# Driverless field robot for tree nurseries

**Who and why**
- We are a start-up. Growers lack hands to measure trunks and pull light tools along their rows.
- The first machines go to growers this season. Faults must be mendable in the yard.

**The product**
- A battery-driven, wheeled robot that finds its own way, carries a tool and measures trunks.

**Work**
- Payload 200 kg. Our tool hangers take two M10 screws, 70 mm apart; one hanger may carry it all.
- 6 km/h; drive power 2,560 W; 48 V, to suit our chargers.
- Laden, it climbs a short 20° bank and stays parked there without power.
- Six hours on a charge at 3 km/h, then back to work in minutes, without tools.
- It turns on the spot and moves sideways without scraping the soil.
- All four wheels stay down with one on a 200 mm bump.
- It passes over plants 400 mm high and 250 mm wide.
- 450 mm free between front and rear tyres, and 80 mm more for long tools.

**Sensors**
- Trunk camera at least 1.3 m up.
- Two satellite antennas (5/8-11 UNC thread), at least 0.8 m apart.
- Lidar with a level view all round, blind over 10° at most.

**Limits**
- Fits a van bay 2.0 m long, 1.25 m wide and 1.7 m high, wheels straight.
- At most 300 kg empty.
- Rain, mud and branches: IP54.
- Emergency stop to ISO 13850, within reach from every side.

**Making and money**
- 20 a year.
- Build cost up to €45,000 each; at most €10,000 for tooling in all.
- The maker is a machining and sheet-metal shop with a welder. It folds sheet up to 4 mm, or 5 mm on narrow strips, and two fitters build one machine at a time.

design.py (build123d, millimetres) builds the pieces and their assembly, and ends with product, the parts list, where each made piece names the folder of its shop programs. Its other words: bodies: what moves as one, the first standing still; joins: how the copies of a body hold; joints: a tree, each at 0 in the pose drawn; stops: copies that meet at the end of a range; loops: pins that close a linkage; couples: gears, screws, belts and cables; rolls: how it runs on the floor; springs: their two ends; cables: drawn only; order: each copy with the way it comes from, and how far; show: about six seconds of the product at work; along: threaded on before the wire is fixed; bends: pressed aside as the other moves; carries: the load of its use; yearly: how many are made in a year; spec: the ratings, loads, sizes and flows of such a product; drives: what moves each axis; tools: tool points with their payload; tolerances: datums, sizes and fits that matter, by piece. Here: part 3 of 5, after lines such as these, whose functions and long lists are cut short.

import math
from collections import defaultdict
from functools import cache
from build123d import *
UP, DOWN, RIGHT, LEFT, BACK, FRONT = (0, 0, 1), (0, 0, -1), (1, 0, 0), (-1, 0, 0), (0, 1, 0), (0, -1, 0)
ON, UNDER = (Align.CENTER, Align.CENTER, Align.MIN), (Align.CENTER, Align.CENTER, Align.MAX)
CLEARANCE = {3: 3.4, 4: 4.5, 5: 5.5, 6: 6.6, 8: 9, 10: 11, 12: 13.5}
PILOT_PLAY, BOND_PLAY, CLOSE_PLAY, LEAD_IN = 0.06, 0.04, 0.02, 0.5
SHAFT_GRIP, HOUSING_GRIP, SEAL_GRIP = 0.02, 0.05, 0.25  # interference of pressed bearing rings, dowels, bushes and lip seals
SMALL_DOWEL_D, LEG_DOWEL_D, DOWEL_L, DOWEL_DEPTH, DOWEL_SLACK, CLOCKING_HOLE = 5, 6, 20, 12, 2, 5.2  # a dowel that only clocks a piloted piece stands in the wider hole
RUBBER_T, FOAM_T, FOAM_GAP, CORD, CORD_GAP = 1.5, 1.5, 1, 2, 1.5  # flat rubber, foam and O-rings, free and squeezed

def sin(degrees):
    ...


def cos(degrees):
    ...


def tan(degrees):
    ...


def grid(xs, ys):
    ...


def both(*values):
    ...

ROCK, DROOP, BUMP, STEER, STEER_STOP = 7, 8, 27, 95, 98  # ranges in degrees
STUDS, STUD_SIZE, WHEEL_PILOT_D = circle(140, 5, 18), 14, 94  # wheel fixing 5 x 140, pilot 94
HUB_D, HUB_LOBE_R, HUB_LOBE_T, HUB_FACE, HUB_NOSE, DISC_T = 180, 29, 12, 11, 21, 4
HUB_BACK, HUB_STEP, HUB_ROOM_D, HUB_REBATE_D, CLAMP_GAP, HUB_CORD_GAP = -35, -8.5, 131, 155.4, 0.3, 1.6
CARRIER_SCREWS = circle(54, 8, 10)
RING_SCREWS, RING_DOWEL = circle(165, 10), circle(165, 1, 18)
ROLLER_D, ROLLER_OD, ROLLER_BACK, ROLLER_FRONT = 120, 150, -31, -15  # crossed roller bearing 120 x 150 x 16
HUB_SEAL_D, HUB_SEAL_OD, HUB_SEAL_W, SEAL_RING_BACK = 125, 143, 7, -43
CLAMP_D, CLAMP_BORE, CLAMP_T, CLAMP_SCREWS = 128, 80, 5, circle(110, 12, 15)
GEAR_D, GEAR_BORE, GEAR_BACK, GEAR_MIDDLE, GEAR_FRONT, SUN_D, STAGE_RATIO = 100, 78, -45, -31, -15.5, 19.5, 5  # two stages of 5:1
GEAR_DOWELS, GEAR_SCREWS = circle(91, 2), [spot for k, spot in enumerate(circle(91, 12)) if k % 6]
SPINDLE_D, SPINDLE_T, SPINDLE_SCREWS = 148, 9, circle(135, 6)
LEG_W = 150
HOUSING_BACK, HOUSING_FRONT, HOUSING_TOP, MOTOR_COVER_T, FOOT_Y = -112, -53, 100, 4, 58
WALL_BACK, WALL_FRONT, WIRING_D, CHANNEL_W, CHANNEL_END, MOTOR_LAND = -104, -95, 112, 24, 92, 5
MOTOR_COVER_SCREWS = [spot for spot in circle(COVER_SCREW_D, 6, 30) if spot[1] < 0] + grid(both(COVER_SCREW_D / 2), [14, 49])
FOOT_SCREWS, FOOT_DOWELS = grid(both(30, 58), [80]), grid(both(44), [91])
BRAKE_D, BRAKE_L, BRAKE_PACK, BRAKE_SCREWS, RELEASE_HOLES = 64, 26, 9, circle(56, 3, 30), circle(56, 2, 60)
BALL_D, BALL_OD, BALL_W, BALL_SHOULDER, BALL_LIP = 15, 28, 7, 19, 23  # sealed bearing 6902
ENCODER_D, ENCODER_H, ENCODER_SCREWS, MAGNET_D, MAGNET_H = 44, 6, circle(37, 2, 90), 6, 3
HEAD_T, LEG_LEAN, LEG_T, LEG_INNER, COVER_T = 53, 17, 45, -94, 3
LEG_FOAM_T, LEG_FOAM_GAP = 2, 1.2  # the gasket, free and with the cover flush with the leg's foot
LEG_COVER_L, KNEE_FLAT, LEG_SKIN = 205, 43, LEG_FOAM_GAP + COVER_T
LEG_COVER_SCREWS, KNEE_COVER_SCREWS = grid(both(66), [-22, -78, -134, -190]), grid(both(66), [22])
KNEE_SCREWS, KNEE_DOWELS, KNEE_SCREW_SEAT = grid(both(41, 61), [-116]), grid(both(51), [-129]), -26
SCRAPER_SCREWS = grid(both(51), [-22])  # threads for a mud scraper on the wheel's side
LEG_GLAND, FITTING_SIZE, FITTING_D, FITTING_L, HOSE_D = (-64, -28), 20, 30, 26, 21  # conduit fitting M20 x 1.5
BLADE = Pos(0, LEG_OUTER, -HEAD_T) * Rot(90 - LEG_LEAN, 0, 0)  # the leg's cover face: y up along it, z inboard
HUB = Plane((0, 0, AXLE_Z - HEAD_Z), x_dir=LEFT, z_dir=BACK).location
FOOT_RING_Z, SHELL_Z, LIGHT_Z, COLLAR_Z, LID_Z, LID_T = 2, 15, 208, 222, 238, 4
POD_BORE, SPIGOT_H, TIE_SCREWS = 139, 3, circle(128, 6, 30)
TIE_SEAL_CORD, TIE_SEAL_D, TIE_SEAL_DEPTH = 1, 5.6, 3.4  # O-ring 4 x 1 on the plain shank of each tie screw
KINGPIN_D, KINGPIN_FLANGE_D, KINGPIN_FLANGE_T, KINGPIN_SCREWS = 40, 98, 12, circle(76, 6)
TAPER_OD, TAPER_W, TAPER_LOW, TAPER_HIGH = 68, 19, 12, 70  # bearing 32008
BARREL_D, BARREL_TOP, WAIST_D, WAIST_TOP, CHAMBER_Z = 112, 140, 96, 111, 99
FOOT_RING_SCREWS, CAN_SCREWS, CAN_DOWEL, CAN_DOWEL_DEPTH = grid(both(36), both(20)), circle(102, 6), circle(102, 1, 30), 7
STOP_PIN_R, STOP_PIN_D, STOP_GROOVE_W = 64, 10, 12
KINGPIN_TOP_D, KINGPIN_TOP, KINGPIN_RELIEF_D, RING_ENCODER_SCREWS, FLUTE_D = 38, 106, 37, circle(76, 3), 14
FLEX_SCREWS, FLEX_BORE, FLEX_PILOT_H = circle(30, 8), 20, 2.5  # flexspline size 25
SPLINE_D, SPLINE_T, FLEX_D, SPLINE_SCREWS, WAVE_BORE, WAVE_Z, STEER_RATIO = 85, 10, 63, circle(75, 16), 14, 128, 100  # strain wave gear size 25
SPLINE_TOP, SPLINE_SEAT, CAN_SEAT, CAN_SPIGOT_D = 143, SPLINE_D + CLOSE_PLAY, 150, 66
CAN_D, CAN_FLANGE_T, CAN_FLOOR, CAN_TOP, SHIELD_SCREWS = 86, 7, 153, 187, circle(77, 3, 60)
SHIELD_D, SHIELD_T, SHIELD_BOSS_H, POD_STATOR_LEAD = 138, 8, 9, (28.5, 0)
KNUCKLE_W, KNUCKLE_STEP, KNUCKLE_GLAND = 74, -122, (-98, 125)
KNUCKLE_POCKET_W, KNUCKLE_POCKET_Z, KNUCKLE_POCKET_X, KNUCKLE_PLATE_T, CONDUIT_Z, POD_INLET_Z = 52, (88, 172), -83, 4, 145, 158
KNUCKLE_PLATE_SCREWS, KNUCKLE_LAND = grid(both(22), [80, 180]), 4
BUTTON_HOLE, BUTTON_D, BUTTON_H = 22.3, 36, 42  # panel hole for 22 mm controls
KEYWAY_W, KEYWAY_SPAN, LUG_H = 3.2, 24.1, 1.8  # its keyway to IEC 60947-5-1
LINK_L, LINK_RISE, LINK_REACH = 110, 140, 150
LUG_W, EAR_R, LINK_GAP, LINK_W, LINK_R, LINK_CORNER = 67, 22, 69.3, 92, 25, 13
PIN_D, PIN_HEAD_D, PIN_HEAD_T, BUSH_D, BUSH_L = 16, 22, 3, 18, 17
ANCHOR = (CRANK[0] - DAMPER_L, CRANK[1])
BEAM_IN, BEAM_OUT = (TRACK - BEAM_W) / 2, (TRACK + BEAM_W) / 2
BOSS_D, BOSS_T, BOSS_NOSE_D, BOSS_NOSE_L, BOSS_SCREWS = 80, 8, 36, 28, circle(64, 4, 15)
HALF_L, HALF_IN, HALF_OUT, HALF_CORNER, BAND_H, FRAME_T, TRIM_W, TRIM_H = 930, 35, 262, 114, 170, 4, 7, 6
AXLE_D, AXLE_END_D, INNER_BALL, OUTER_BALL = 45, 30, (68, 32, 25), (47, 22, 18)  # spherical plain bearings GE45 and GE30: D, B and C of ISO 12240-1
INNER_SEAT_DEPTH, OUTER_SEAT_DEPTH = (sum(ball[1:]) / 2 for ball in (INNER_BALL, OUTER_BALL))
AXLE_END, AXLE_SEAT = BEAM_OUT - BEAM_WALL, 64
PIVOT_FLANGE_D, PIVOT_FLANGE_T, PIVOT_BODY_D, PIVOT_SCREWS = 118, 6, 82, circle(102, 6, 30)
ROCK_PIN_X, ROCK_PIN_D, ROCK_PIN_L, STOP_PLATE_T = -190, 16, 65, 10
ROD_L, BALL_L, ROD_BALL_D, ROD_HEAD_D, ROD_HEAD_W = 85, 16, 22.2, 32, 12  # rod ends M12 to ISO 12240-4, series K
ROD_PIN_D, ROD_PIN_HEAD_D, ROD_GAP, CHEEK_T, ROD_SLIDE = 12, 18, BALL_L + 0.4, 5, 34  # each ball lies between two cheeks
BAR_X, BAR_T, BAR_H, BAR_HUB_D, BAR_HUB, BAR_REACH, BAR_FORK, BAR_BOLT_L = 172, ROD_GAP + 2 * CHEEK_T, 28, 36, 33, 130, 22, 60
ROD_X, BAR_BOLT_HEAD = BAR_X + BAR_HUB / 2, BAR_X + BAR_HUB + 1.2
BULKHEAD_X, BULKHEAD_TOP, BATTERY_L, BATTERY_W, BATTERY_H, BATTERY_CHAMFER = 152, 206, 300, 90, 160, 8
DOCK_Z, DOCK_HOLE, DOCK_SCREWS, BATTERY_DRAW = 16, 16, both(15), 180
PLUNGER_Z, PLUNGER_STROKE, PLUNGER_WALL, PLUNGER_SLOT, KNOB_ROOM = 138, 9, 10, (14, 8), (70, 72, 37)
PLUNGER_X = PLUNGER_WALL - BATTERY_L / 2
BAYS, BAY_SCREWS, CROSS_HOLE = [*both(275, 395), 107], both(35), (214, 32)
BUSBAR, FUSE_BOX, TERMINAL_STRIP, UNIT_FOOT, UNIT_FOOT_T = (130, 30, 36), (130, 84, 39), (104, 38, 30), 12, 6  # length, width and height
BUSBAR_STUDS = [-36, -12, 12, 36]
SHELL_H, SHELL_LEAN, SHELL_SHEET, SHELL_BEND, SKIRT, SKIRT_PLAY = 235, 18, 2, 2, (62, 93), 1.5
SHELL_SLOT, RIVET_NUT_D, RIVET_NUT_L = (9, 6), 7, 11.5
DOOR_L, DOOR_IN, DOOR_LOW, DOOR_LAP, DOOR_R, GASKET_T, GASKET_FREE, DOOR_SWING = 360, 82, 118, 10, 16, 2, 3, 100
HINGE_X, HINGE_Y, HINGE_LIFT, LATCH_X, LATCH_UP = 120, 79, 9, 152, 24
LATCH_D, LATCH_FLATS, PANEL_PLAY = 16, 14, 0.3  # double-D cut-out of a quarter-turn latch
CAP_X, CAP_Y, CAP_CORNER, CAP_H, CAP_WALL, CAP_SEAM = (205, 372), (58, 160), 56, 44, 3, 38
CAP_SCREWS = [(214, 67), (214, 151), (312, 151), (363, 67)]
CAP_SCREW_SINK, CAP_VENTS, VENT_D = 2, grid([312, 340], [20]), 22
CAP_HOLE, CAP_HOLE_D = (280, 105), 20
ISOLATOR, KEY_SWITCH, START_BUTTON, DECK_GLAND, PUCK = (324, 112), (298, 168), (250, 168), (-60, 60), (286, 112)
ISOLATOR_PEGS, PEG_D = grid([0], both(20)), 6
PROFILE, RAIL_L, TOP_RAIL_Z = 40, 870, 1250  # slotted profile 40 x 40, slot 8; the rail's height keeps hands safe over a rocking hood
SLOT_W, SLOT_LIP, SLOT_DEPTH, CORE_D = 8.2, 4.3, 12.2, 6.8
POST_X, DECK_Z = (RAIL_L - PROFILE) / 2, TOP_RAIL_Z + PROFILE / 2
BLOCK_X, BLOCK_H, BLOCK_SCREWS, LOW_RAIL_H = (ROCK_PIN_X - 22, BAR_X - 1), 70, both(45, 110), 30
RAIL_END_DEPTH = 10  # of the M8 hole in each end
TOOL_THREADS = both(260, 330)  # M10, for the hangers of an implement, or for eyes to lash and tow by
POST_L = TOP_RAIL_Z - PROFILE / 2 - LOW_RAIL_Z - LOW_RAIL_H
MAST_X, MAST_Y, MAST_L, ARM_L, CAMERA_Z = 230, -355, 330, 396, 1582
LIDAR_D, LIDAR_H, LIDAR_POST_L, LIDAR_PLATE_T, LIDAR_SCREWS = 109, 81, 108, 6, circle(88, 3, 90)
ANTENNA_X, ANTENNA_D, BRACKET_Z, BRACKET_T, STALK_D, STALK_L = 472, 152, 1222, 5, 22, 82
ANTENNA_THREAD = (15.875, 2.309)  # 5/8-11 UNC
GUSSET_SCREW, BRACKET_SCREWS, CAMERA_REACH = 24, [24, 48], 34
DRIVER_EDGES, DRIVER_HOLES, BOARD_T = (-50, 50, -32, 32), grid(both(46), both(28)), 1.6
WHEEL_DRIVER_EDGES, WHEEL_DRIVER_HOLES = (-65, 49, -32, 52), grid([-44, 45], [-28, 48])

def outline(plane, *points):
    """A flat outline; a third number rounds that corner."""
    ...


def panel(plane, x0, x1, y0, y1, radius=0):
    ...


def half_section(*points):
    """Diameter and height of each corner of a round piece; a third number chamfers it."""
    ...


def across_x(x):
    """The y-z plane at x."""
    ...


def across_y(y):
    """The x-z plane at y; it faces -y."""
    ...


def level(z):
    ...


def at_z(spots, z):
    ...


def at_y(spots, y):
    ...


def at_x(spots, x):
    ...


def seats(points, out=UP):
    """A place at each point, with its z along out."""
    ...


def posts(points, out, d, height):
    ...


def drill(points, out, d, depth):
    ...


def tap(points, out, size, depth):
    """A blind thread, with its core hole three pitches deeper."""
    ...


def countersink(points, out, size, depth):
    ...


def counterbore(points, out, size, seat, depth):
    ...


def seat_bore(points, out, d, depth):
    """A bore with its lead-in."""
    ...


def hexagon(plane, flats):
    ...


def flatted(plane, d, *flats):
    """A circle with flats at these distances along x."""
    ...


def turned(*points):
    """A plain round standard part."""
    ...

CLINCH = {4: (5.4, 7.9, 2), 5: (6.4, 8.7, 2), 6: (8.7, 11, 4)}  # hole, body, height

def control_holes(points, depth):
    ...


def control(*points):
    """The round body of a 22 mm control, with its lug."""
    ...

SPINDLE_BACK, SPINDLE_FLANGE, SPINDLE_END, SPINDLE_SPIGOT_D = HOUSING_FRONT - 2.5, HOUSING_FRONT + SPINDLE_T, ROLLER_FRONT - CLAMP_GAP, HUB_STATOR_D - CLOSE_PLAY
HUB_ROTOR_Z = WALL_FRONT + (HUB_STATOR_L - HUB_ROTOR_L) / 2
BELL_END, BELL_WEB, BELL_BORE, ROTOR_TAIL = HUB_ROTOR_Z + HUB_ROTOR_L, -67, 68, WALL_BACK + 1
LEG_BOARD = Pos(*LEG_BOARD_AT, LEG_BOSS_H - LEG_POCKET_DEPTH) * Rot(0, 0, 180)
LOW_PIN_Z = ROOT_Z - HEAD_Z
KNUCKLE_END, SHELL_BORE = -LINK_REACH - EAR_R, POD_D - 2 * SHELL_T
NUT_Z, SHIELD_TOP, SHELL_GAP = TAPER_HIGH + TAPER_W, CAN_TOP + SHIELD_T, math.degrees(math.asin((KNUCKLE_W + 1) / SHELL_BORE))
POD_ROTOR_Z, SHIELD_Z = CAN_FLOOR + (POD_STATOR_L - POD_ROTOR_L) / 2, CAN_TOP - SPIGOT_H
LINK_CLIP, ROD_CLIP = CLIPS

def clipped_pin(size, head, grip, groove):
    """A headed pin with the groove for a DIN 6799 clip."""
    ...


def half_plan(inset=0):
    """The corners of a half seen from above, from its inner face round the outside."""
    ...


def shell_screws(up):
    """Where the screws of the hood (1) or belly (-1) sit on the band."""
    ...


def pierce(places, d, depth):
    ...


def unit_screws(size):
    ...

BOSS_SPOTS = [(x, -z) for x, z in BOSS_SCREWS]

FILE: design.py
@cache
def make_pivot_boss():
    d, face, tip = OUTER_BALL[0], BEAM_OUT + BOSS_T, AXLE_END - OUTER_SEAT_DEPTH + OUTER_BALL[2] + 0.1
    with BuildPart() as part:  # its spigot holds the outer bearing in, its nose hides the axle's end screw
        revolve(half_section(
            (d - 5, tip), (d - PILOT_PLAY, tip, LEAD_IN), (d - PILOT_PLAY, BEAM_OUT), (BOSS_D, BEAM_OUT), (BOSS_D, face, 1), (BOSS_NOSE_D, face), (BOSS_NOSE_D, face + BOSS_NOSE_L, 2),
            (20, face + BOSS_NOSE_L, 1), (20, BEAM_OUT + 2), (d - 5, BEAM_OUT + 2)), Axis.Z)
        drill(at_z(BOSS_SPOTS, face), UP, CLEARANCE[6], BOSS_T)
    return part.part


@cache
def make_pivot_housing():
    d, w, back = INNER_BALL[0] - HOUSING_GRIP, INNER_SEAT_DEPTH, HALF_IN - PIVOT_FLANGE_T
    with BuildPart() as part:
        revolve(half_section((d, back, LEAD_IN), (PIVOT_FLANGE_D, back, LEAD_IN), (PIVOT_FLANGE_D, HALF_IN), (PIVOT_BODY_D, HALF_IN), (PIVOT_BODY_D, back + w + 4, 1), (d - 6, back + w + 4), (d - 6, back + w), (d, back + w)), Axis.Z)
        drill(at_z(PIVOT_SCREWS, HALF_IN), UP, CLEARANCE[6], PIVOT_FLANGE_T)
    return part.part


def spherical_ring(bore, d, w, outer_w, outer):
    ball = (bore + d) / 2
    if outer:
        start, lip = (w - outer_w) / 2, ball + 0.2 - 3 * outer_w / w
        return turned((lip, start), (d, start), (d, w - start), (lip, w - start), (ball + 0.2, w / 2))
    return turned((bore, 0), (ball - 3, 0), (ball, w / 2), (ball - 3, w), (bore, w))


# ================================================================ shells
SKIN = FRAME_T + SKIRT_PLAY
DECK_INSET = (SHELL_H - SKIRT[1]) * tan(SHELL_LEAN)
SHOULDER_Y = HALF_OUT - SKIN - DECK_INSET
FLANK = Plane((0, SHOULDER_Y, SHELL_H), x_dir=LEFT, z_dir=(0, cos(SHELL_LEAN), sin(SHELL_LEAN)))  # the outer wall: y up along it from the deck's edge
DOOR_DROP = (SHELL_H - DOOR_LOW) / cos(SHELL_LEAN)
HINGE_SCREWS = {"fixed": grid(both(13), [-17]), "moving": grid(both(13), [22])}
LATCHES = [(FLANK.offset(GASKET_T + SHELL_SHEET) * Pos(x, LATCH_UP - DOOR_DROP)) for x in both(LATCH_X)]


@cache
def shell_body():
    """A deck with six walls folded down from it; the five outer ones lean, and end in an upright skirt that stands in the band with play.
    The walls are apart at the corners, so each springs to its place at its screw."""
    t, r, gap = SHELL_SHEET, SHELL_BEND, 0.3
    foot = [Vector(p) for p in half_plan(SKIN)]
    leans = [SHELL_LEAN] * 5 + [0]
    outs = [Vector((b - a).Y, -(b - a).X).normalized() for a, b in zip(foot, foot[1:] + foot[:1])]

    def stations(lean):
        """Along a wall's inner face: how far out from the skirt's outer face, and how high, each flat and bend begins and ends."""
        inset, turn = (SHELL_H - SKIRT[1]) * tan(lean), 90 - lean
        top = -inset - (r + t) * tan(turn / 2)
        knee = SKIRT[1] - (r + t) * tan(lean / 2)
        return [(top, SHELL_H - t), (top + r * cos(lean), SHELL_H - t - r + r * sin(lean)), (-t - r + r * cos(lean), knee + r * sin(lean)), (-t, knee), (-t, SKIRT[0])]

    def meeting(k, j, station):
        """Where wall k ends toward its neighbour j, along wall k."""
        along, a, b = Vector(-outs[k].Y, outs[k].X), outs[k], outs[j]
        reach = [n.dot(foot[i]) + stations(leans[i])[station][0] for n, i in ((a, k), (b, j))]
        spot = (reach[1] - reach[0] * a.dot(b)) / along.dot(b)
        return spot - math.copysign(gap, along.dot(b)) if station else spot

    with BuildPart() as part:
        deck = []
        for k, (out, lean) in enumerate(zip(outs, leans)):
            along, base, marks = Vector(-out.Y, out.X), out * out.dot(foot[k]), stations(lean)
            ends = [(meeting(k, k - 1, s), meeting(k, (k + 1) % 6, s)) for s in range(5)]
            spot = lambda s, u: base + out * marks[s][0] + Vector(0, 0, marks[s][1]) + along * u
            deck.append(tuple(spot(0, ends[0][0]))[:2])
            first, last = ends[0][0] + gap, ends[0][1] - gap
            root = Plane(spot(0, first), x_dir=along, z_dir=out)
            revolve(panel(root, 0, last - first, 0, t), Axis(spot(0, 0) - Vector(0, 0, r), along), 90 - lean)
            wall = Plane(spot(1, 0), x_dir=along, z_dir=out * cos(lean) + Vector(0, 0, sin(lean)))
            drop = -math.dist(marks[1], marks[2])
            extrude(outline(wall, (ends[1][0], 0), (ends[1][1], 0), (ends[2][1], drop), (ends[2][0], drop)), t)
            skirt = Plane(spot(3, 0), x_dir=along, z_dir=out)
            if lean:
                revolve(panel(Plane(spot(3, 0), x_dir=along, z_dir=UP), *ends[2], -t, 0), Axis(spot(3, 0) - out * r, -along), lean)
            extrude(panel(skirt, *ends[2], marks[4][1] - marks[3][1], 0), t)
        extrude(outline(level(SHELL_H - t), *deck), t)
    return part.part


def door_cut(inset, radius):
    """The door's outline on the deck and on the outer wall, drawn in by inset; each runs on past the shoulder."""
    x = DOOR_L / 2 - inset
    return (outline(level(SHELL_H + 10), (-x, HALF_OUT), (-x, DOOR_IN + inset, radius), (x, DOOR_IN + inset, radius), (x, HALF_OUT)),
            outline(FLANK.offset(10), (-x, 20), (-x, inset - DOOR_DROP, radius), (x, inset - DOOR_DROP, radius), (x, 20)))


@cache
def make_belly():
    with BuildPart() as part:
        add(shell_body())
        for cut in door_cut(DOOR_LAP, DOOR_R - 6):
            extrude(cut, -16, mode=Mode.SUBTRACT)
        pierce(shell_screws(1), RIVET_NUT_D, SKIN + SHELL_SHEET + 1)
        drill([(x + u, HINGE_Y + v, SHELL_H) for x in both(HINGE_X) for u, v in HINGE_SCREWS["fixed"]], UP, CLEARANCE[4], SHELL_SHEET)
    return part.part


def hood(cap_end, controls=(), holes=()):
    with BuildPart() as part:
        add(make_belly())
        drill([(cap_end * x, y, SHELL_H) for x, y in CAP_SCREWS], UP, CLINCH[4][0], SHELL_SHEET)
        drill([(cap_end * CAP_HOLE[0], CAP_HOLE[1], SHELL_H)], UP, CAP_HOLE_D, SHELL_SHEET)
        if controls:
            control_holes(at_z(controls, SHELL_H), SHELL_SHEET)
        for spot, d in holes:
            drill(at_z([spot], SHELL_H), UP, d, SHELL_SHEET)
    return part.part


@cache
def make_left_hood():
    return hood(-1, [KEY_SWITCH, START_BUTTON], [(DECK_GLAND, FITTING_SIZE + PANEL_PLAY)])


@cache
def make_right_hood():
    x, y = -ISOLATOR[0], ISOLATOR[1]
    return hood(1, holes=[((x, y), BUTTON_HOLE), *[((x + u, y + v), PEG_D + PANEL_PLAY) for u, v in ISOLATOR_PEGS]])


def over_shoulder(lift, thick):
    """A sheet that lies lift above the deck and the outer wall, cut to the door's outline."""
    def line(off):
        low = FLANK.offset(off).from_local_coords((0, -DOOR_DROP))
        return [(DOOR_IN, SHELL_H + off), (SHOULDER_Y + off * tan(45 - SHELL_LEAN / 2), SHELL_H + off, SHELL_BEND + SHELL_SHEET + off), (low.Y, low.Z)]
    with BuildPart() as part:
        extrude(outline(across_x(0), *line(lift), *line(lift + thick)[::-1]), DOOR_L / 2, both=True)
        fillet([e for e in part.edges() if abs(e.length - thick) < 0.01 and (e.center().Y < DOOR_IN + 1 or e.center().Z < DOOR_LOW + 5)], DOOR_R)
    return part.part


@cache
def make_door():
    with BuildPart() as part:
        add(over_shoulder(GASKET_T, SHELL_SHEET))
        for latch in LATCHES:
            extrude(flatted(Plane(latch), LATCH_D + PANEL_PLAY, *both((LATCH_FLATS + PANEL_PLAY) / 2)), -SHELL_SHEET, mode=Mode.SUBTRACT)
        drill([(x + u, HINGE_Y + v, SHELL_H + GASKET_T + SHELL_SHEET) for x in both(HINGE_X) for u, v in HINGE_SCREWS["moving"]], UP, CLEARANCE[4], SHELL_SHEET)
    return part.part


@cache
def make_door_gasket():
    with BuildPart() as part:
        add(over_shoulder(0, GASKET_FREE))
        for cut in door_cut(DOOR_LAP - 1, DOOR_R - 6):
            extrude(cut, -16, mode=Mode.SUBTRACT)
    return part.part


@cache
def make_fixed_leaf():
    with BuildPart() as part:
        extrude(outline(across_x(0), (-24, 0), (-6, 0), (-6, HINGE_LIFT), (-24, HINGE_LIFT, 3)), 22, both=True)
        for x in (-22, 12):
            extrude(panel(across_x(x), -7, 0, 0, HINGE_LIFT), 10)
            posts([(x, 0, HINGE_LIFT)], RIGHT, 9, 10)
        posts([(-22, 0, HINGE_LIFT)], RIGHT, 4, 44)
        drill(at_z(HINGE_SCREWS["fixed"], 0), DOWN, 4, 7.5)
    return part.part


@cache
def make_moving_leaf():
    seat = GASKET_T + SHELL_SHEET
    with BuildPart() as part:
        extrude(outline(across_x(0), (6, seat), (29, seat), (29, seat + 9, 3), (6, seat + 9)), 22, both=True)
        extrude(panel(across_x(0), 0, 7, HINGE_LIFT - 4, HINGE_LIFT + 4), 11.8, both=True)
        posts([(-11.8, 0, HINGE_LIFT)], RIGHT, 9, 23.6)
        drill([(12, 0, HINGE_LIFT)], RIGHT, 4.1, 24)
        drill(at_z(HINGE_SCREWS["moving"], seat), DOWN, 4, 7.5)
    return part.part


CAM_Z = -2 * SHELL_SHEET - GASKET_T


@cache
def make_latch_body():
    with BuildPart() as part:
        revolve(half_section((0, 0), (19, 0), (19, 2.5, 1), (0, 2.5)), Axis.Z)
        extrude(flatted(level(0), LATCH_D, *both(LATCH_FLATS / 2)), -10)
        drill([(0, 0, 2.5)], UP, 10.1, 12.5)
    return part.part


@cache
def make_latch_cam():
    with BuildPart() as part:  # its cranked tongue grips behind the wall under the door
        posts([(0, 0, 2.7)], DOWN, 10, 15.2)
        extrude(outline(across_x(0), (8, -12.5), (-16, -12.5), (-16, CAM_Z - 2.5), (-26, CAM_Z - 2.5), (-26, CAM_Z), (-13.5, CAM_Z), (-13.5, -10.2), (8, -10.2)), 6, both=True)
        for side in (1, -1):  # ramps that draw the door on to its gasket
            extrude(outline(across_y(-13), (side * 6, CAM_Z - 1.5), (side * 6, CAM_Z), (side * 2, CAM_Z)), 14, mode=Mode.SUBTRACT)
    return part.part


@cache
def make_latch_wing():
    with BuildPart() as part:  # a low thumb turn: the batteries are changed without tools
        extrude(outline(across_x(0), (-9, 2.7), (9, 2.7), (9, 9, 4), (-9, 9, 4)), 2, both=True)
    return part.part


@cache
def make_edge_trim():
    with BuildPart() as part:
        extrude(outline(level(0), *[(*p, 10) if 0 < k < 5 else p for k, p in enumerate(half_plan())]), TRIM_H)
        extrude(outline(level(0), *half_plan(TRIM_W)), TRIM_H, mode=Mode.SUBTRACT)
        chamfer([edge for face in part.faces().filter_by(Axis.Z) for edge in face.inner_wires()[0].edges()], SKIRT_PLAY)  # leads the shell's skirt in
    return part.part


def antenna_cap(end):
    (x0, x1), (y0, y1), c = CAP_X, CAP_Y, CAP_CORNER
    plan = lambda t, r: [(end * x, y, r) for x, y in ((x0 + t, y0 + t), (x1 - t, y0 + t), (x1 - t, y1 - c - t * tan(22.5)), (x1 - c - t * tan(22.5), y1 - t), (x0 + t, y1 - t))]
    with BuildPart() as part:
        extrude(outline(level(0), *plan(0, 8)), CAP_H)
        fillet(part.faces().sort_by(Axis.Z)[-1].edges(), 2)
        with BuildSketch(level(CAP_SEAM)):  # the seam round its top
            add(outline(Plane.XY, *plan(-1, 9)))
            add(outline(Plane.XY, *plan(0.6, 7.4)), mode=Mode.SUBTRACT)
        extrude(amount=1, mode=Mode.SUBTRACT)
        extrude(outline(level(0), *plan(CAP_WALL, 8 - CAP_WALL)), CAP_H - CAP_WALL, mode=Mode.SUBTRACT)
        spots = [(end * x, y, 0) for x, y in CAP_SCREWS]
        posts(spots, UP, 13, CAP_H - 1)
        counterbore([(x, y, CAP_H) for x, y, _ in spots], UP, 4, CAP_SCREW_SINK, CAP_H)
    return part.part


@cache
def make_left_antenna_cap():
    return antenna_cap(-1)


@cache
def make_right_antenna_cap():
    with BuildPart() as part:
        add(antenna_cap(1))
        drill(at_z([PUCK], CAP_H), UP, 8, CAP_WALL)
        drill(at_y(CAP_VENTS, CAP_Y[0]), FRONT, 12, CAP_WALL)
    return part.part


# ================================================================ electrics in the halves
@cache
def make_battery():
    x, y, c = BATTERY_L / 2, BATTERY_W / 2, BATTERY_CHAMFER
    with BuildPart() as part:
        extrude(panel(across_x(0), -y, y, 0, BATTERY_H, 4), x, both=True)
        for end in (1, -1):  # its leading edges find the way between the bulkheads
            extrude(outline(across_y(y), (end * x, 0), (end * (x - c), 0), (end * x, c)), BATTERY_W, mode=Mode.SUBTRACT)
        extrude(panel(level(BATTERY_H), -50, 50, -36, 36, 10), -30, mode=Mode.SUBTRACT)  # 38 of room for the hand under the handle
        extrude(outline(across_y(8), (-62, BATTERY_H), (-56, BATTERY_H + 14), (56, BATTERY_H + 14), (62, BATTERY_H), (50, BATTERY_H), (48, BATTERY_H + 8), (-48, BATTERY_H + 8), (-50, BATTERY_H)), 16)
        extrude(panel(level(0), x - 30, x, -22.5, 22.5), 2 * DOCK_Z, mode=Mode.SUBTRACT)
        length, width, depth = KNOB_ROOM  # open toward the door: finger and thumb close on the plunger's knob
        extrude(panel(level(BATTERY_H), PLUNGER_X, PLUNGER_X + length, -width / 2, width / 2, 10), -depth, mode=Mode.SUBTRACT)
        drill([(-x, 0, PLUNGER_Z)], LEFT, 10, PLUNGER_WALL)
    return part.part


@cache
def make_battery_dock():
    with BuildPart() as part:
        extrude(panel(across_x(BULKHEAD_X), -20.5, 20.5, 1, 2 * DOCK_Z, 3), -30)
        drill([(BULKHEAD_X, y, DOCK_Z) for y in DOCK_SCREWS], RIGHT, 4, 10)
    return part.part


def make_plunger_body():
    return turned((6.1, -PLUNGER_WALL), (10, -PLUNGER_WALL), (10, 0), (14, 0), (14, PLUNGER_STROKE + 5), (6.1, PLUNGER_STROKE + 5), (6.1, 3 + PLUNGER_STROKE), (9.2, 3 + PLUNGER_STROKE), (9.2, 1), (6.1, 1))


def make_plunger_pin():
    tip, knob = -PLUNGER_WALL - PLUNGER_STROKE, PLUNGER_STROKE + 5.2
    return turned((0, tip), (6, tip, 1), (6, 1), (9, 1), (9, 3), (6, 3), (6, knob), (21, knob), (21, knob + 9, 2), (0, knob + 9))


@cache
def wall_unit(width, height, depth, fins=0):
    """A closed unit that is screwed to the inner wall from behind."""
    with BuildPart() as part:
        extrude(panel(level(0), -width / 2, width / 2, -height / 2, height / 2, 5), depth)
        if fins:
            with Locations((0, 0, depth)), GridLocations(width / (fins + 1), 1, fins, 1):
                Box(width / (fins + 1) / 2, height, 16, mode=Mode.SUBTRACT)
        drill([(0, y, 0) for y in BAY_SCREWS], DOWN, 4, 8)
    return part.part


@cache
def make_contactor():
    with BuildPart() as part:
        extrude(panel(level(0), -14, 14, -42, 42, 10), 9)
        Cylinder(28, 58, align=ON)
        posts(at_z(grid(both(14), [0]), 58), UP, 8, 14)
        drill([(0, y, 0) for y in BAY_SCREWS], DOWN, 4, 8)
    return part.part


@cache
def bulkhead_unit(size, boots=0):
    """A covered unit with a foot at each end; boots: the height of those over its studs."""
    length, width, height = size
    with BuildPart() as part:
        extrude(panel(level(0), -length / 2, length / 2, -width / 2, width / 2, 3), UNIT_FOOT_T)
        extrude(panel(level(0), UNIT_FOOT - length / 2, length / 2 - UNIT_FOOT, -width / 2, width / 2, 3), height - boots)
        if boots:
            posts(at_z(grid(BUSBAR_STUDS, [0]), height), DOWN, 18, boots)
        drill(at_z(unit_screws(size), UNIT_FOOT_T), UP, CLEARANCE[4], UNIT_FOOT_T)
    return part.part


@cache
def make_isolator():
    with BuildPart() as part:  # its pegs stand in the hood, under the plate, and take the handle's torque
        revolve(half_section((0, -50), (56, -50), (56, -SHELL_SHEET), (22, -SHELL_SHEET), (22, 8), (0, 8)), Axis.Z)
        posts(at_z(ISOLATOR_PEGS, -SHELL_SHEET), UP, PEG_D, LUG_H)
    return part.part


@cache
def make_isolator_handle():
    with BuildPart() as part:
        Cylinder(18, 8, align=ON)
        extrude(panel(level(8), -7, 7, -26, 26, 3), 28)
    return part.part


@cache
def make_isolator_plate():
    with BuildPart() as part:
        extrude(panel(level(0), -36, 36, -36, 36, 5), 8)
        drill([(0, 0, 8)], UP, 22, 8)
    return part.part

@cache
def make_key_switch():
    with BuildPart() as part:
        add(control((0, -30), (22, -30), (22, 0), (30, 0), (30, 8, 2), (0, 8)))
        extrude(panel(level(8), -11, 11, -3, 3, 2), 18)
    return part.part


# ================================================================ centre frame
def profile_section():
    h, groove = PROFILE / 2, PROFILE / 2 - SLOT_DEPTH
    with BuildSketch() as sketch:
        RectangleRounded(PROFILE, PROFILE, 4)
        Circle(CORE_D / 2, mode=Mode.SUBTRACT)
        slot = [(h + 1, SLOT_W / 2), (h - SLOT_LIP, SLOT_W / 2), (h - SLOT_LIP, 10), (h - SLOT_LIP - 2.5, 10), (groove, 4.6)]
        with PolarLocations(0, 4):
            add(outline(Plane.XY, *slot, *[(x, -y) for x, y in slot[::-1]]), mode=Mode.SUBTRACT)
        with GridLocations(30, 30, 2, 2):
            RectangleRounded(5.4, 5.4, 1.5, mode=Mode.SUBTRACT)
    return sketch.sketch


def profile(length, tapped=(), screws=None):
    """A length of profile along z. tapped: the ends whose core takes an M8 screw; screws: for each side, the heights of the screws through it."""
    with BuildPart() as part:
        extrude(profile_section(), length)
        for end in tapped:
            drill([(0, 0, end)], UP if end else DOWN, 8, 22)
        for out, heights in (screws or {}).items():
            counterbore([Vector(out) * PROFILE / 2 + Vector(0, 0, z) for z in heights], out, 8, SLOT_SEAT, PROFILE)
    return part.part


ALONG_X = Plane((-RAIL_L / 2, 0, 0), x_dir=BACK, z_dir=RIGHT).location  # a rail's x is the robot's y, its y is up
RAIL_ENDS, SLOT_SEAT = [RAIL_L / 2 + x for x in both(POST_X)], SLOT_DEPTH + 0.3
ARM_SCREWS = {FRONT: [-MAST_Y - PROFILE / 2]}
TOP_RAIL_SCREWS = {BACK: RAIL_ENDS, FRONT: [RAIL_L / 2], RIGHT: [RAIL_L / 2 + MAST_X]}


@cache
def make_low_rail():
    with BuildPart() as part:  # solid, because the payload twists it
        Box(RAIL_L, PROFILE, LOW_RAIL_H, align=ON)
        drill([(x, 0, LOW_RAIL_H) for x in both(POST_X)], UP, CLEARANCE[8], LOW_RAIL_H)
        drill([(x, 0, LOW_RAIL_H) for x in BLOCK_SCREWS], UP, CLEARANCE[10], LOW_RAIL_H)
        drill([(x, 0, LOW_RAIL_H) for x in TOOL_THREADS], UP, 10, LOW_RAIL_H)
        for end in (1, -1):
            tap([(end * RAIL_L / 2, 0, LOW_RAIL_H / 2)], (end, 0, 0), 8, RAIL_END_DEPTH)
    return part.part


@cache
def make_top_rail():
    return profile(RAIL_L, screws=TOP_RAIL_SCREWS)


@cache
def make_post():
    return profile(POST_L, tapped=(0, POST_L))


@cache
def make_lidar_post():
    return profile(LIDAR_POST_L, tapped=(0, LIDAR_POST_L))


@cache
def make_mast_arm():
    return profile(ARM_L, tapped=[0], screws=ARM_SCREWS)


@cache
def make_mast():
    return profile(MAST_L, tapped=[0])


@cache
def make_slot_nut():
    with BuildPart() as part:
        extrude(outline(across_x(0), (-6.8, -SLOT_LIP), (-3.9, -SLOT_LIP), (-3.9, -3), (3.9, -3), (3.9, -SLOT_LIP), (6.8, -SLOT_LIP), (6.8, -8), (4.5, -11), (-4.5, -11), (-6.8, -8)), 11, both=True)
        drill([(0, 0, 0)], UP, 6, 12)
    return part.part


@cache
def make_slot_key():
    half = (SLOT_W - BOND_PLAY) / 2
    with BuildPart() as part:  # bonded into one profile's slot, its nose stands in the other's and keeps the joint from twisting
        extrude(panel(across_x(PROFILE / 2), -half, half, -7, 12), -7)
    return part.part


@cache
def make_slot_strip():
    face, half, barb = PROFILE / 2, SLOT_W / 2, 0.5
    side = [(face, half), (face - SLOT_LIP, half), (face - SLOT_LIP, half + barb), (face - SLOT_LIP - 2, half - barb), (face - SLOT_LIP - 2, half - 1.2), (face - 1.2, half - 1.2)]
    with BuildPart() as part:  # a channel whose barbs catch behind the slot's lips
        extrude(outline(level(0), *side, *[(x, -y) for x, y in side[::-1]]), RAIL_L)
        extrude(panel(across_x(face - SLOT_LIP + 0.3), -half - 1, half + 1, RAIL_L / 2 + MAST_X - 8, RAIL_L / 2 + MAST_X + 8), -3, mode=Mode.SUBTRACT)  # snipped off over the mast arm's screw
    return part.part


@cache
def make_end_cap():
    with BuildPart() as part:
        extrude(panel(level(0), -PROFILE / 2, PROFILE / 2, -PROFILE / 2, PROFILE / 2, 4), 4)
        Cylinder(CORE_D / 2 + 0.04, 10, align=UNDER)
    return part.part


@cache
def make_axle():
    shoulder = AXLE_END - OUTER_BALL[1]
    half = [(0, AXLE_END - 0.3), (AXLE_END_D - 0.02, AXLE_END - 0.3, LEAD_IN), (AXLE_END_D - 0.02, shoulder), (36, shoulder), (36, shoulder - 120), (AXLE_D - 3, AXLE_SEAT + 6), (AXLE_D - 0.03, AXLE_SEAT)]
    with BuildPart() as part:
        revolve(half_section(*half, *[(p[0], -p[1], *p[2:]) for p in half[::-1]]), Axis.Z)
        for end in (1, -1):
            tap([(0, 0, end * (AXLE_END - 0.3))], (0, 0, end), 12, 24)
        drill([(0, AXLE_D / 2, 0)], BACK, 8, AXLE_D)  # the cross screw's thread
    return part.part


@cache
def make_axle_block():
    h = BLOCK_H / 2
    with BuildPart() as part:
        extrude(outline(across_y(PROFILE / 2), (BLOCK_X[0], h), (BLOCK_X[0], -20, 8), (-45, -h, 20), (45, -h, 20), (BLOCK_X[1], -18, 4), (BLOCK_X[1], h)), PROFILE)
        for side in (1, -1):
            seat_bore([(0, side * PROFILE / 2, 0)], (0, side, 0), AXLE_D, PROFILE / 2)
        drill([(ROCK_PIN_X, PROFILE / 2, 0)], BACK, ROCK_PIN_D - SHAFT_GRIP, PROFILE)
        drill([(0, 0, -h)], DOWN, CLEARANCE[8], h)
        tap([(x, 0, h) for x in BLOCK_SCREWS], UP, 10, 22)
        drill([(BLOCK_X[1], 0, 0)], RIGHT, PIN_D, BLOCK_X[1] - BAR_BOLT_HEAD + BAR_BOLT_L)  # seat of the bolt's shoulder
        tap([(BAR_BOLT_HEAD - BAR_BOLT_L, 0, 0)], RIGHT, 12, 21)
    return part.part


@cache
def make_balance_bar():
    with BuildPart() as part:
        with BuildSketch():
            SlotCenterToCenter(2 * BAR_REACH, BAR_H)
            Circle(BAR_HUB_D / 2)
            fillet([v for v in vertices() if abs(v.X) < BAR_HUB_D / 2 and abs(abs(v.Y) - BAR_H / 2) < 0.01], 20)
        extrude(amount=BAR_T / 2, both=True)
        Cylinder(BAR_HUB_D / 2 - 1, BAR_HUB)  # long enough for two bushes; the rods pull in their middle plane
        for end in (1, -1):
            seat_bore([(0, 0, end * BAR_HUB / 2)], (0, 0, end), BUSH_D, BAR_HUB)
            fork = sorted((end * (BAR_REACH - BAR_FORK), end * (BAR_REACH + BAR_H)))
            extrude(panel(across_y(0), *fork, -ROD_GAP / 2, ROD_GAP / 2, 6.5), BAR_H, both=True, mode=Mode.SUBTRACT)
            seat_bore([(end * BAR_REACH, 0, BAR_T / 2)], UP, ROD_PIN_D, BAR_T)
    return part.part


@cache
def make_rod_pin():
    return clipped_pin(ROD_PIN_D, ROD_PIN_HEAD_D, BAR_T, ROD_CLIP)


@cache
def make_tie_rod():
    with BuildPart() as part:  # a male rod end, screwed into a female one and locked
        posts([(0, 0, 0)], FRONT, 11.5, ROD_L)
        posts([(0, -18, 0)], FRONT, 17.5, 32)
        extrude(hexagon(across_y(-43.5), 19), 12.5)
        posts([(0, y, -ROD_HEAD_W / 2) for y in (0, -ROD_L)], UP, ROD_HEAD_D, ROD_HEAD_W)
        with Locations((0, 0), (0, -ROD_L)):
            Sphere(ROD_BALL_D / 2 + 0.05, mode=Mode.SUBTRACT)
    return part.part


@cache
def make_rod_ball():
    with BuildPart() as part:
        Sphere(ROD_BALL_D / 2)
        Cylinder(ROD_BALL_D, BALL_L, mode=Mode.INTERSECT)
        Cylinder(ROD_PIN_D / 2, BALL_L, mode=Mode.SUBTRACT)
    return part.part


@cache
def make_gusset():
    with BuildPart() as part:
        extrude(outline(across_y(14), (0, 0), (38, 0), (38, 5), (5, 38), (0, 38)), 28)
        extrude(panel(across_y(10), 5, 60, 5, 60), 20, mode=Mode.SUBTRACT)
        drill([(GUSSET_SCREW, 0, 5)], UP, CLEARANCE[6], 5)
        drill([(5, 0, GUSSET_SCREW)], RIGHT, CLEARANCE[6], 5)
    return part.part


def angle_bracket(reach, drop, width):
    """A bent angle: the upright leg hangs down at x = 0, the shelf lies under z = 0."""
    t = BRACKET_T
    with BuildPart() as part:
        extrude(outline(across_y(width / 2), (0, -drop), (0, 0, 2.25 * t), (reach, 0), (reach, -t), (t, -t, 1.25 * t), (t, -drop)), width)
        fillet(part.edges().filter_by(Axis.Z).group_by(Axis.X)[-1], 8)
        drill([(t, 0, -z) for z in BRACKET_SCREWS], RIGHT, CLEARANCE[6], t)
    return part.part


@cache
def make_antenna_bracket():
    with BuildPart() as part:
        add(angle_bracket(66, 60, 36))
        drill([(ANTENNA_X - RAIL_L / 2, 0, 0)], UP, CLEARANCE[8], BRACKET_T)
    return part.part


@cache
def make_camera_bracket():
    with BuildPart() as part:
        add(angle_bracket(48, 60, 36))
        drill([(CAMERA_REACH, 0, 0)], UP, CLEARANCE[6], BRACKET_T)
    return part.part


@cache
def make_antenna_stalk():
    d = ANTENNA_THREAD[0]
    with BuildPart() as part:
        revolve(half_section((0, 0), (STALK_D, 0, LEAD_IN), (STALK_D, STALK_L, LEAD_IN), (12.5, STALK_L), (12.5, STALK_L + 4), (d, STALK_L + 4), (d, STALK_L + 18, 1.5), (0, STALK_L + 18)), Axis.Z)
        tap([(0, 0, 0)], DOWN, 8, 16)
    return part.part


@cache
def make_antenna_base():
    with BuildPart() as part:
        revolve(half_section((ANTENNA_THREAD[0], 0), (36, 0), (44, 12), (58, 22), (92, 30), (ANTENNA_D - 4, 35), (ANTENNA_D, 39), (0, 39), (0, 21), (ANTENNA_THREAD[0], 21)), Axis.Z)
        posts([(0, 40, 30)], DOWN, 13, 24)  # TNC socket
    return part.part


@cache
def make_antenna_dome():
    with BuildPart() as part:
        with BuildSketch(Plane.XZ):
            with BuildLine():
                Polyline((0, 59), (0, 39), (ANTENNA_D / 2, 39))
                Spline((ANTENNA_D / 2, 39), (ANTENNA_D / 2 - 8, 47), (40, 55.5), (0, 59), tangents=[(0, 1), (-1, 0)])
            make_face()
        revolve(axis=Axis.Z)
    return part.part


@cache
def make_lidar_plate():
    with BuildPart() as part:
        Cylinder(52, LIDAR_PLATE_T, align=ON)
        countersink([(0, 0, LIDAR_PLATE_T)], UP, 8, LIDAR_PLATE_T)
        drill(at_z(LIDAR_SCREWS, LIDAR_PLATE_T), UP, CLEARANCE[4], LIDAR_PLATE_T)
    return part.part


@cache
def make_lidar_base():
    with BuildPart() as part:
        revolve(half_section((0, 0), (LIDAR_D, 0, 2), (LIDAR_D, 18), (0, 18)), Axis.Z)
        drill(at_z(LIDAR_SCREWS, 0), DOWN, 4, 8)
    return part.part


@cache
def make_camera():
    with BuildPart() as part:
        extrude(panel(across_y(0), -88, 88, 0, 31, 12), 21.5, both=True)
        extrude(panel(across_y(-21.5), -83, 83, 4, 27, 9), -2, mode=Mode.SUBTRACT)
        posts(at_y(grid(both(60), [15.5]), -19.5), FRONT, 16, 1.5)
        drill([(0, 0, 0)], DOWN, 6, 10)
    return part.part


def box_lugs(length):
    return [-length / 2 - 20, length / 2 + 8]


@cache
def rail_box(length):
    """A die-cast box with a round plug, on two lugs."""
    with BuildPart() as part:
        extrude(panel(level(0), -length / 2, length / 2, -36, 36, 4), 58)
        extrude(panel(level(0), box_lugs(length)[0] - 8, box_lugs(length)[1] + 8, -10, 10, 4), 4)
        posts([(-length / 2, 12, 30)], LEFT, 38, 12)
        with BuildSketch(level(50)):  # the lid's seam
            RectangleRounded(length, 72, 4)
            RectangleRounded(length - 1.6, 70.4, 3.2, mode=Mode.SUBTRACT)
        extrude(amount=0.8, mode=Mode.SUBTRACT)
        posts(at_z(grid(both(length / 2 - 8) + [0] * (length > 100), both(28)), 58), UP, 6, 2.5)
        drill(at_z(grid(box_lugs(length), [0]), 4), UP, CLEARANCE[6], 4)
    return part.part


def make_whip():
    return turned((0, -11), (6, -11), (6, 0), (14, 0), (14, 8, 2), (6, 8), (4, 105), (0, 105))


# ================================================================ putting it together
PLACES, BODIES, JOINS, ORDER = defaultdict(list), defaultdict(list), [], []
JOINTS, LOOPS, COUPLES, STOPS, SPRINGS, BENDS, DRIVES, WHEELS = [], [], [], [], [], [], [], []
HERE = Location()


def point(frame, spot=(0, 0, 0)):
    return [round(v, 3) for v in (frame * Pos(spot)).position]


def way(frame, direction=UP):
    return [round(v, 5) for v in ((frame * Pos(direction)).position - frame.position).normalized()]


class Stage:
    """Pieces that are put together in turn. Each comes along its own z, unless another way is given."""

    def __init__(self, name, frame, body):
        self.name, self.frame, self.body, self.steps = name, frame, body, []

    def place(self, piece, at=HERE, body=None):
        PLACES[piece].append(self.frame * at)
        BODIES[body or self.body].append(copy := f"{piece}-{len(PLACES[piece])}")
        return copy

    def step(self, copies, at=HERE, out=UP, travel=80):
        self.steps.append({"put": copies, "from": way(self.frame * at, out), "travel": travel})

    def put(self, piece, at=HERE, out=UP, travel=80, body=None, joins=()):
        self.step([copy := self.place(piece, at, body)], at, out, travel)
        JOINS.extend([copy, other, how] for other, how in joins)
        return copy

    def fit(self, piece, places, travel=80, body=None, joins=()):
        """Like pieces, one step for each direction."""
        by_way = defaultdict(list)
        for at in places:
            by_way[tuple(way(at))].append(copy := self.place(piece, at, body))
            JOINS.extend([copy, other, how] for other, how in joins)
        for out, copies in by_way.items():
            self.step(copies, out=out, travel=travel)
        return [copy for copies in by_way.values() for copy in copies]

    def unit(self, parts, at=HERE, out=UP, travel=80):
        """The parts of a bought unit, each with its body, go in together."""
        self.step(copies := [self.place(piece, at, body) for piece, body in parts], at, out, travel)
        return copies

    def bring(self, copies, at, *moves):
        """Copies that come by several straight moves; these are given from their place outward."""
        start = Vector(point(self.frame * at))
        self.steps.append({"put": copies, "path": [[round(v, 3) for v in Vector(point(self.frame * at, move)) - start] for move in moves]})

    def take(self, other, out=UP, travel=200):
        """A group that was built aside comes along that way of its own frame."""
        ORDER.append({"group": other.name, "steps": other.steps})
        self.steps.append({"put": ["@" + other.name], "from": way(other.frame, out), "travel": travel})


def joint(name, on, moves, frame, at=(0, 0, 0), axis=UP, kind="hinge", **more):
    JOINTS.append({"name": name, "type": kind, "on": on, "moves": moves, "at": point(frame, at), "axis": way(frame, axis), **more})


def flipped(z):
    return Pos(0, 0, z) * Rot(180, 0, 0)


def rotor_bearing(stage, rotor, z, out):
    return stage.unit([("Rotor bearing inner ring", rotor), ("Rotor bearing outer ring", None)], Pos(0, 0, z), out)


def steering_pod(tag, frame, leg_frame, outboard):
    """The pod with its kingpin and steering drive. outboard: the side of the knuckle that takes the hose."""
    pod, leg, rotor = f"{tag} pod", f"{tag} leg", f"{tag} steering rotor"
    stage, turn = Stage(f"{tag} steering pod", frame, pod), frame.inverse() * leg_frame
    housing = stage.put("Steering housing")
    stage.fit("Link bush", [p for y in both(LUG_W / 2) for p in seats(at_y(grid([-LINK_REACH], [LOW_PIN_Z, LOW_PIN_Z + LINK_RISE]), y), (0, y, 0))], joins=[(housing, "press")])
    taper = [("Kingpin bearing cone", leg), ("Kingpin bearing cup", pod)]
    low_cone, low_cup = stage.unit(taper, Pos(0, 0, TAPER_LOW), DOWN)
    foot_ring = stage.put("Foot ring", turn, DOWN)
    stage.fit("M5x16 cap screw, thread lock", seats(at_z(FOOT_RING_SCREWS, FOOT_RING_Z + 5.5), DOWN))
    stage.put("Kingpin seal", Pos(0, 0, FOOT_RING_Z), DOWN, joins=[(foot_ring, "press")])
    kingpin = stage.put("Kingpin", turn, DOWN, 140, leg, [(low_cone, "press")])
    high_cone, high_cup = stage.unit(taper, flipped(NUT_Z), DOWN, 180)
    JOINS.extend([[low_cup, housing, "press"], [high_cup, housing, "press"], [high_cone, kingpin, "press"]])
    stage.put("Kingpin locknut, thread lock", Pos(0, 0, NUT_Z), travel=160, body=leg)
    ring, _ = stage.unit([("Kingpin encoder ring", leg), ("Kingpin encoder", pod)], Pos(0, 0, CHAMBER_Z), travel=140)
    JOINS.append([ring, kingpin, "glue"])
    stage.fit("M3x8 button screw, thread lock", seats(at_z(RING_ENCODER_SCREWS, CHAMBER_Z + 3)), 140)
    flexspline = stage.put("Flexspline", turn, travel=140, body=leg)
    stage.fit("M6x16 cap screw, thread lock", [turn * p for p in seats(at_z(FLEX_SCREWS, KINGPIN_TOP + 6))], 140, leg)
    stage.fit("Dowel 5", seats(at_z(CAN_DOWEL, BARREL_TOP - CAN_DOWEL_DEPTH)), 120, joins=[(housing, "press")])
    spline = Stage(f"{tag} circular spline group", frame, pod)
    spline.put("Spline carrier")
    spline.put("Circular spline", out=DOWN)
    spline.fit("M4x16 cap screw, thread lock", seats(at_z(SPLINE_SCREWS, SPLINE_TOP - SPLINE_T), DOWN))
    stage.take(spline)  # over the flexspline while that is still round

    shaft = Stage(f"{tag} steering rotor group", frame, rotor)
    spindle = shaft.put("Steering shaft")
    magnets = shaft.put("Steering rotor", Pos(0, 0, POD_ROTOR_Z), joins=[(spindle, "glue")])
    shaft.put("Encoder magnet", Pos(0, 0, SHIELD_TOP - 1 - MAGNET_H), joins=[(spindle, "glue")])
    motor = Stage(f"{tag} steering motor", frame, pod)
    can = motor.put("Motor can")
    rings = rotor_bearing(motor, rotor, CAN_FLOOR - BALL_W, UP)
    stator = motor.put("Steering stator", Pos(0, 0, CAN_FLOOR), joins=[(can, "glue")])
    motor.take(shaft)
    upper = rotor_bearing(motor, rotor, SHIELD_Z, UP)
    JOINS.extend([inner, spindle, "press"] for inner in (rings[0], upper[0]))
    motor.put("End shield", joins=[(upper[1], "glue")])  # retaining compound
    motor.fit("M4x16 cap screw, thread lock", seats(at_z(SHIELD_SCREWS, SHIELD_TOP)))
    wave = motor.put("Wave generator", out=DOWN, body=rotor, joins=[(spindle, "glue")])  # retaining compound
    stage.take(motor)  # the wave generator goes in last, on both its bearings, and is turned as it enters
    stage.fit("M5x30 cap screw, thread lock", seats(at_z(CAN_SCREWS, CAN_SEAT + CAN_FLANGE_T)), 120)
    stage.put("Motor encoder", Pos(0, 0, SHIELD_TOP))
    stage.fit("M3x8 button screw, thread lock", seats(at_z(ENCODER_SCREWS, SHIELD_TOP + 3)))
    stage.put("Driver board", Pos(0, 0, SHIELD_TOP + SHIELD_BOSS_H))
    stage.fit("M3x8 button screw, thread lock", seats(at_z(DRIVER_HOLES, SHIELD_TOP + SHIELD_BOSS_H + BOARD_T)))
    skin = stage.put("Pod shell", travel=230, joins=[(foot_ring, "glue")])  # elastic sealant on both rims; it also fills the two half-millimetre seams beside the knuckle
    light = stage.put("Light ring", joins=[(skin, "glue")])
    stage.put("LED strip", Pos(0, 0, LIGHT_Z), joins=[(light, "glue")])
    stage.put("Pod O-ring", Pos(0, 0, COLLAR_Z - SPIGOT_H - CORD_GAP / 2))
    stage.put("Pod collar")
    stage.put("Pod O-ring", Pos(0, 0, LID_Z - CORD_GAP / 2))
    lid = Stage(f"{tag} lid group", frame * Pos(0, 0, LID_Z), pod)
    lid.put("Pod lid")
    lid.fit("Screw O-ring", seats(at_z(TIE_SCREWS, LID_T - TIE_SEAL_DEPTH + TIE_SEAL_CORD / 2)), 20)
    lid.unit([("Stop button", None), ("Stop button cap", None)], Pos(0, 0, LID_T))
    lid.put("Panel nut", flipped(0))
    stage.take(lid)
    stage.fit("M4x55 countersunk screw, locking patch", seats(at_z(TIE_SCREWS, LID_Z + LID_T)))  # tightened lightly: they clamp through the light ring
    plate = Plane((KNUCKLE_END, 0, 0), x_dir=FRONT, z_dir=LEFT).location
    stage.put("Knuckle gasket", plate * Pos(0, 0, -FOAM_GAP), joins=[(housing, "glue")])
    inlet = Stage(f"{tag} knuckle plate group", frame * plate, pod)
    inlet.put("Knuckle plate")
    inlet.put("Knuckle gland", Pos(0, CONDUIT_Z, KNUCKLE_PLATE_T))
    inlet.put("M25 locknut", Pos(0, CONDUIT_Z) * flipped(0))
    stage.take(inlet, travel=80)
    stage.fit("M4x10 countersunk screw, thread lock", [plate * p for p in seats(at_z(KNUCKLE_PLATE_SCREWS, KNUCKLE_PLATE_T))])
    stage.fit("Conduit fitting", seats(at_y([KNUCKLE_GLAND], outboard * KNUCKLE_W / 2), (0, outboard, 0)))
    stage.fit("Blanking plug", seats(at_y([KNUCKLE_GLAND], -outboard * KNUCKLE_W / 2), (0, -outboard, 0)))

    joint(f"{tag} steering", pod, leg, frame, (0, 0, TAPER_LOW), range=[-STEER, STEER])
    joint(f"{tag} steering motor", pod, rotor, frame, (0, 0, CAN_FLOOR))
    COUPLES.append({"follows": f"{tag} steering motor", "drive": f"{tag} steering", "ratio": -STEER_RATIO, "between": [wave, flexspline], "unit": True})
    DRIVES.append({"joint": f"{tag} steering", "by": [stator, magnets], "rated": 80, "peak": 150, "speed": 90})  # 1.2 N m x 100 x 0.7; the peak is the driver's limit
    return stage


def hub_motor(tag, frame):
    leg, wheel, rotor = f"{tag} leg", f"{tag} wheel", f"{tag} wheel rotor"
    bell = Stage(f"{tag} wheel rotor group", frame, rotor)
    shaft = bell.put("Rotor shaft")
    magnets = bell.put("Hub rotor", Pos(0, 0, HUB_ROTOR_Z), DOWN, joins=[(shaft, "glue")])
    bell.put("Encoder magnet", Pos(0, 0, ROTOR_TAIL), DOWN, joins=[(shaft, "glue")])
    pinned = Stage(f"{tag} ring gear group", frame, leg)
    ring = pinned.put("Ring gear")
    pinned.fit("Dowel 5", seats(at_z(GEAR_DOWELS, GEAR_BACK + DOWEL_L / 2), DOWN), joins=[(ring, "press")])
    gearing = Stage(f"{tag} gearing", frame, leg)
    spindle = gearing.put("Spindle")
    gearing.put("Seal sleeve", joins=[(spindle, "glue")])  # retaining compound, which also seals under it
    gearing.take(pinned)
    gearing.fit("M5x16 cap screw, thread lock", seats(at_z(GEAR_SCREWS, SPINDLE_BACK + 5.5), DOWN))
    stage = Stage(f"{tag} hub motor", frame, leg)
    housing = stage.put("Motor housing")
    rear = rotor_bearing(stage, rotor, WALL_FRONT - BALL_W, UP)
    stage.unit([("Brake", leg), ("Brake disc", rotor)], Pos(0, 0, WALL_FRONT))
    stage.fit("M4x16 cap screw, thread lock", seats(at_z(BRAKE_SCREWS, WALL_BACK), DOWN))
    stator = stage.put("Hub stator", Pos(0, 0, WALL_FRONT), joins=[(housing, "glue")])
    stage.take(bell)
    front = rotor_bearing(stage, rotor, SPINDLE_BACK, UP)
    JOINS.extend([inner, shaft, "press"] for inner in (rear[0], front[0]))
    stage.take(gearing)  # on liquid gasket, as are the leg's joints with head and kingpin
    stage.fit("M6x35 cap screw, thread lock", seats(at_z(SPINDLE_SCREWS, HOUSING_FRONT - 26.5), DOWN))
    sun = stage.put("Sun gear", body=rotor, joins=[(shaft, "glue")])  # retaining compound
    stage.put("Motor encoder", flipped(WALL_BACK))
    stage.fit("M3x8 button screw, thread lock", seats(at_z(ENCODER_SCREWS, WALL_BACK - 3), DOWN))
    stage.put("Channel bridge", Pos(0, 0, HOUSING_BACK + FOAM_GAP), DOWN, joins=[(housing, "glue")])  # over the leads
    stage.put("Motor gasket", Pos(0, 0, HOUSING_BACK + FOAM_GAP), DOWN, joins=[(housing, "glue")])

    joint(f"{tag} wheel", leg, wheel, frame)
    joint(f"{tag} wheel motor", leg, rotor, frame, (0, 0, WALL_FRONT))
    DRIVES.append({"joint": f"{tag} wheel", "by": [stator, magnets], "rated": 100, "peak": 320, "speed": 342, "brake": True})  # 4.3 and 13.7 N m x 25 x 0.94
    return stage, sun


def wheel_leg(tag, pod, frame, inward):
    """The leg and its hub drive, on to the pod's kingpin. inward: the side of the head that takes the hose."""
    leg, wheel, planets = f"{tag} leg", f"{tag} wheel", f"{tag} first stage"
    stage = Stage(f"{tag} wheel module", frame, leg)
    stage.steps = pod.steps
    top = Stage(f"{tag} leg head group", frame, leg)
    head = top.put("Leg head")
    top.put("Steering stop pin", Pos(0, STOP_PIN_R, -12), joins=[(head, "press")])
    top.fit("Conduit fitting", seats(at_x([LEG_GLAND], inward * LEG_W / 2), (inward, 0, 0)))
    top.fit("Blanking plug", seats(at_x([LEG_GLAND], -inward * LEG_W / 2), (-inward, 0, 0)))
    stage.take(top, DOWN)
    stage.fit("M10x40 cap screw, thread lock", seats(at_z(KINGPIN_SCREWS, 11 - HEAD_T), DOWN))
    shank = Stage(f"{tag} leg group", frame, leg)
    blade = shank.put("Leg", BLADE)
    shank.fit("Dowel 6", seats(at_z(KNEE_DOWELS, -HEAD_T - DOWEL_L / 2)) + [HUB * p for p in seats(at_z(FOOT_DOWELS, HOUSING_BACK - DOWEL_L / 2))], 30, joins=[(blade, "press")])
    shank.fit("M5x6 button screw, thread lock", [BLADE * p for p in seats(at_z(SCRAPER_SCREWS, -LEG_T), DOWN)], 20)
    stage.take(shank, DOWN, 80)
    stage.fit("M10x45 cap screw, thread lock", seats(at_z(KNEE_SCREWS, KNEE_SCREW_SEAT)), 260)
    motor, sun = hub_motor(tag, frame * HUB)
    stage.take(motor, travel=260)

    hub = Stage(f"{tag} hub", frame * HUB, leg)
    hub.steps = stage.steps
    hub.fit("M10x50 cap screw, thread lock", seats(at_z(FOOT_SCREWS, HOUSING_BACK + 32)), 120)
    sealing = Stage(f"{tag} seal group", frame * HUB, wheel)
    ring = sealing.put("Seal ring")
    sealing.put("Hub seal", Pos(0, 0, SEAL_RING_BACK), DOWN, joins=[(ring, "press")])
    sealing.fit("Dowel 5", seats(at_z(RING_DOWEL, SEAL_RING_BACK)), joins=[(ring, "press")])
    sealing.put("Hub O-ring", Pos(0, 0, HUB_BACK - CLAMP_GAP + HUB_CORD_GAP / 2))
    hub.take(sealing)
    hub.unit([("Hub bearing inner ring", leg), ("Hub bearing outer ring", wheel)], Pos(0, 0, ROLLER_BACK))
    first = hub.put("First planet stage", body=planets)
    hub.put("Clamp ring", Pos(0, 0, ROLLER_FRONT))
    hub.fit("M5x16 countersunk screw, thread lock", seats(at_z(CLAMP_SCREWS, ROLLER_FRONT + CLAMP_T)))
    output = Stage(f"{tag} wheel hub group", frame * HUB, wheel)
    output.put("Wheel hub")
    carrier = output.put("Planet carrier", out=DOWN)
    output.fit("M8x25 cap screw, thread lock", seats(at_z(CARRIER_SCREWS, HUB_NOSE - 8.5)))
    hub.take(output)  # packed with grease
    hub.fit("M6x35 cap screw, thread lock", seats(at_z(RING_SCREWS, HUB_FACE - 18.5)), body=wheel)
    hub.fit("Wheel stud, thread lock", seats(at_z(STUDS, HUB_FACE - 17)), body=wheel)
    hub.put("Motor cover", Pos(0, 0, HOUSING_BACK), DOWN, 25)
    hub.fit("M4x10 countersunk screw, thread lock", seats(at_z(MOTOR_COVER_SCREWS, HOUSING_BACK - MOTOR_COVER_T), DOWN), 120)
    joint(planets, leg, planets, frame * HUB, (0, 0, GEAR_MIDDLE))
    COUPLES.append({"follows": planets, "drive": f"{tag} wheel", "ratio": STAGE_RATIO, "between": [first, carrier], "unit": True})
    COUPLES.append({"follows": f"{tag} wheel motor", "drive": planets, "ratio": STAGE_RATIO, "between": [sun, first], "unit": True})

    stage.put("Thermal pad", BLADE * LEG_BOARD, joins=[(blade, "glue")])
    stage.put("Wheel driver board", BLADE * LEG_BOARD)
    stage.fit("M3x8 button screw, thread lock", [BLADE * LEG_BOARD * p for p in seats(at_z(WHEEL_DRIVER_HOLES, BOARD_T))])
    stage.put("Leg gasket", BLADE)
    stage.put("Leg cover", BLADE * Pos(0, 0, LEG_FOAM_GAP))
    stage.put("Knee cover", out=way(BLADE))
    stage.fit("M4x10 countersunk screw, thread lock", [BLADE * p for p in seats(at_z(LEG_COVER_SCREWS + KNEE_COVER_SCREWS, LEG_SKIN))])
    return stage


DAMPER = Plane((ANCHOR[0], 0, ANCHOR[1]), x_dir=DOWN, z_dir=RIGHT).location
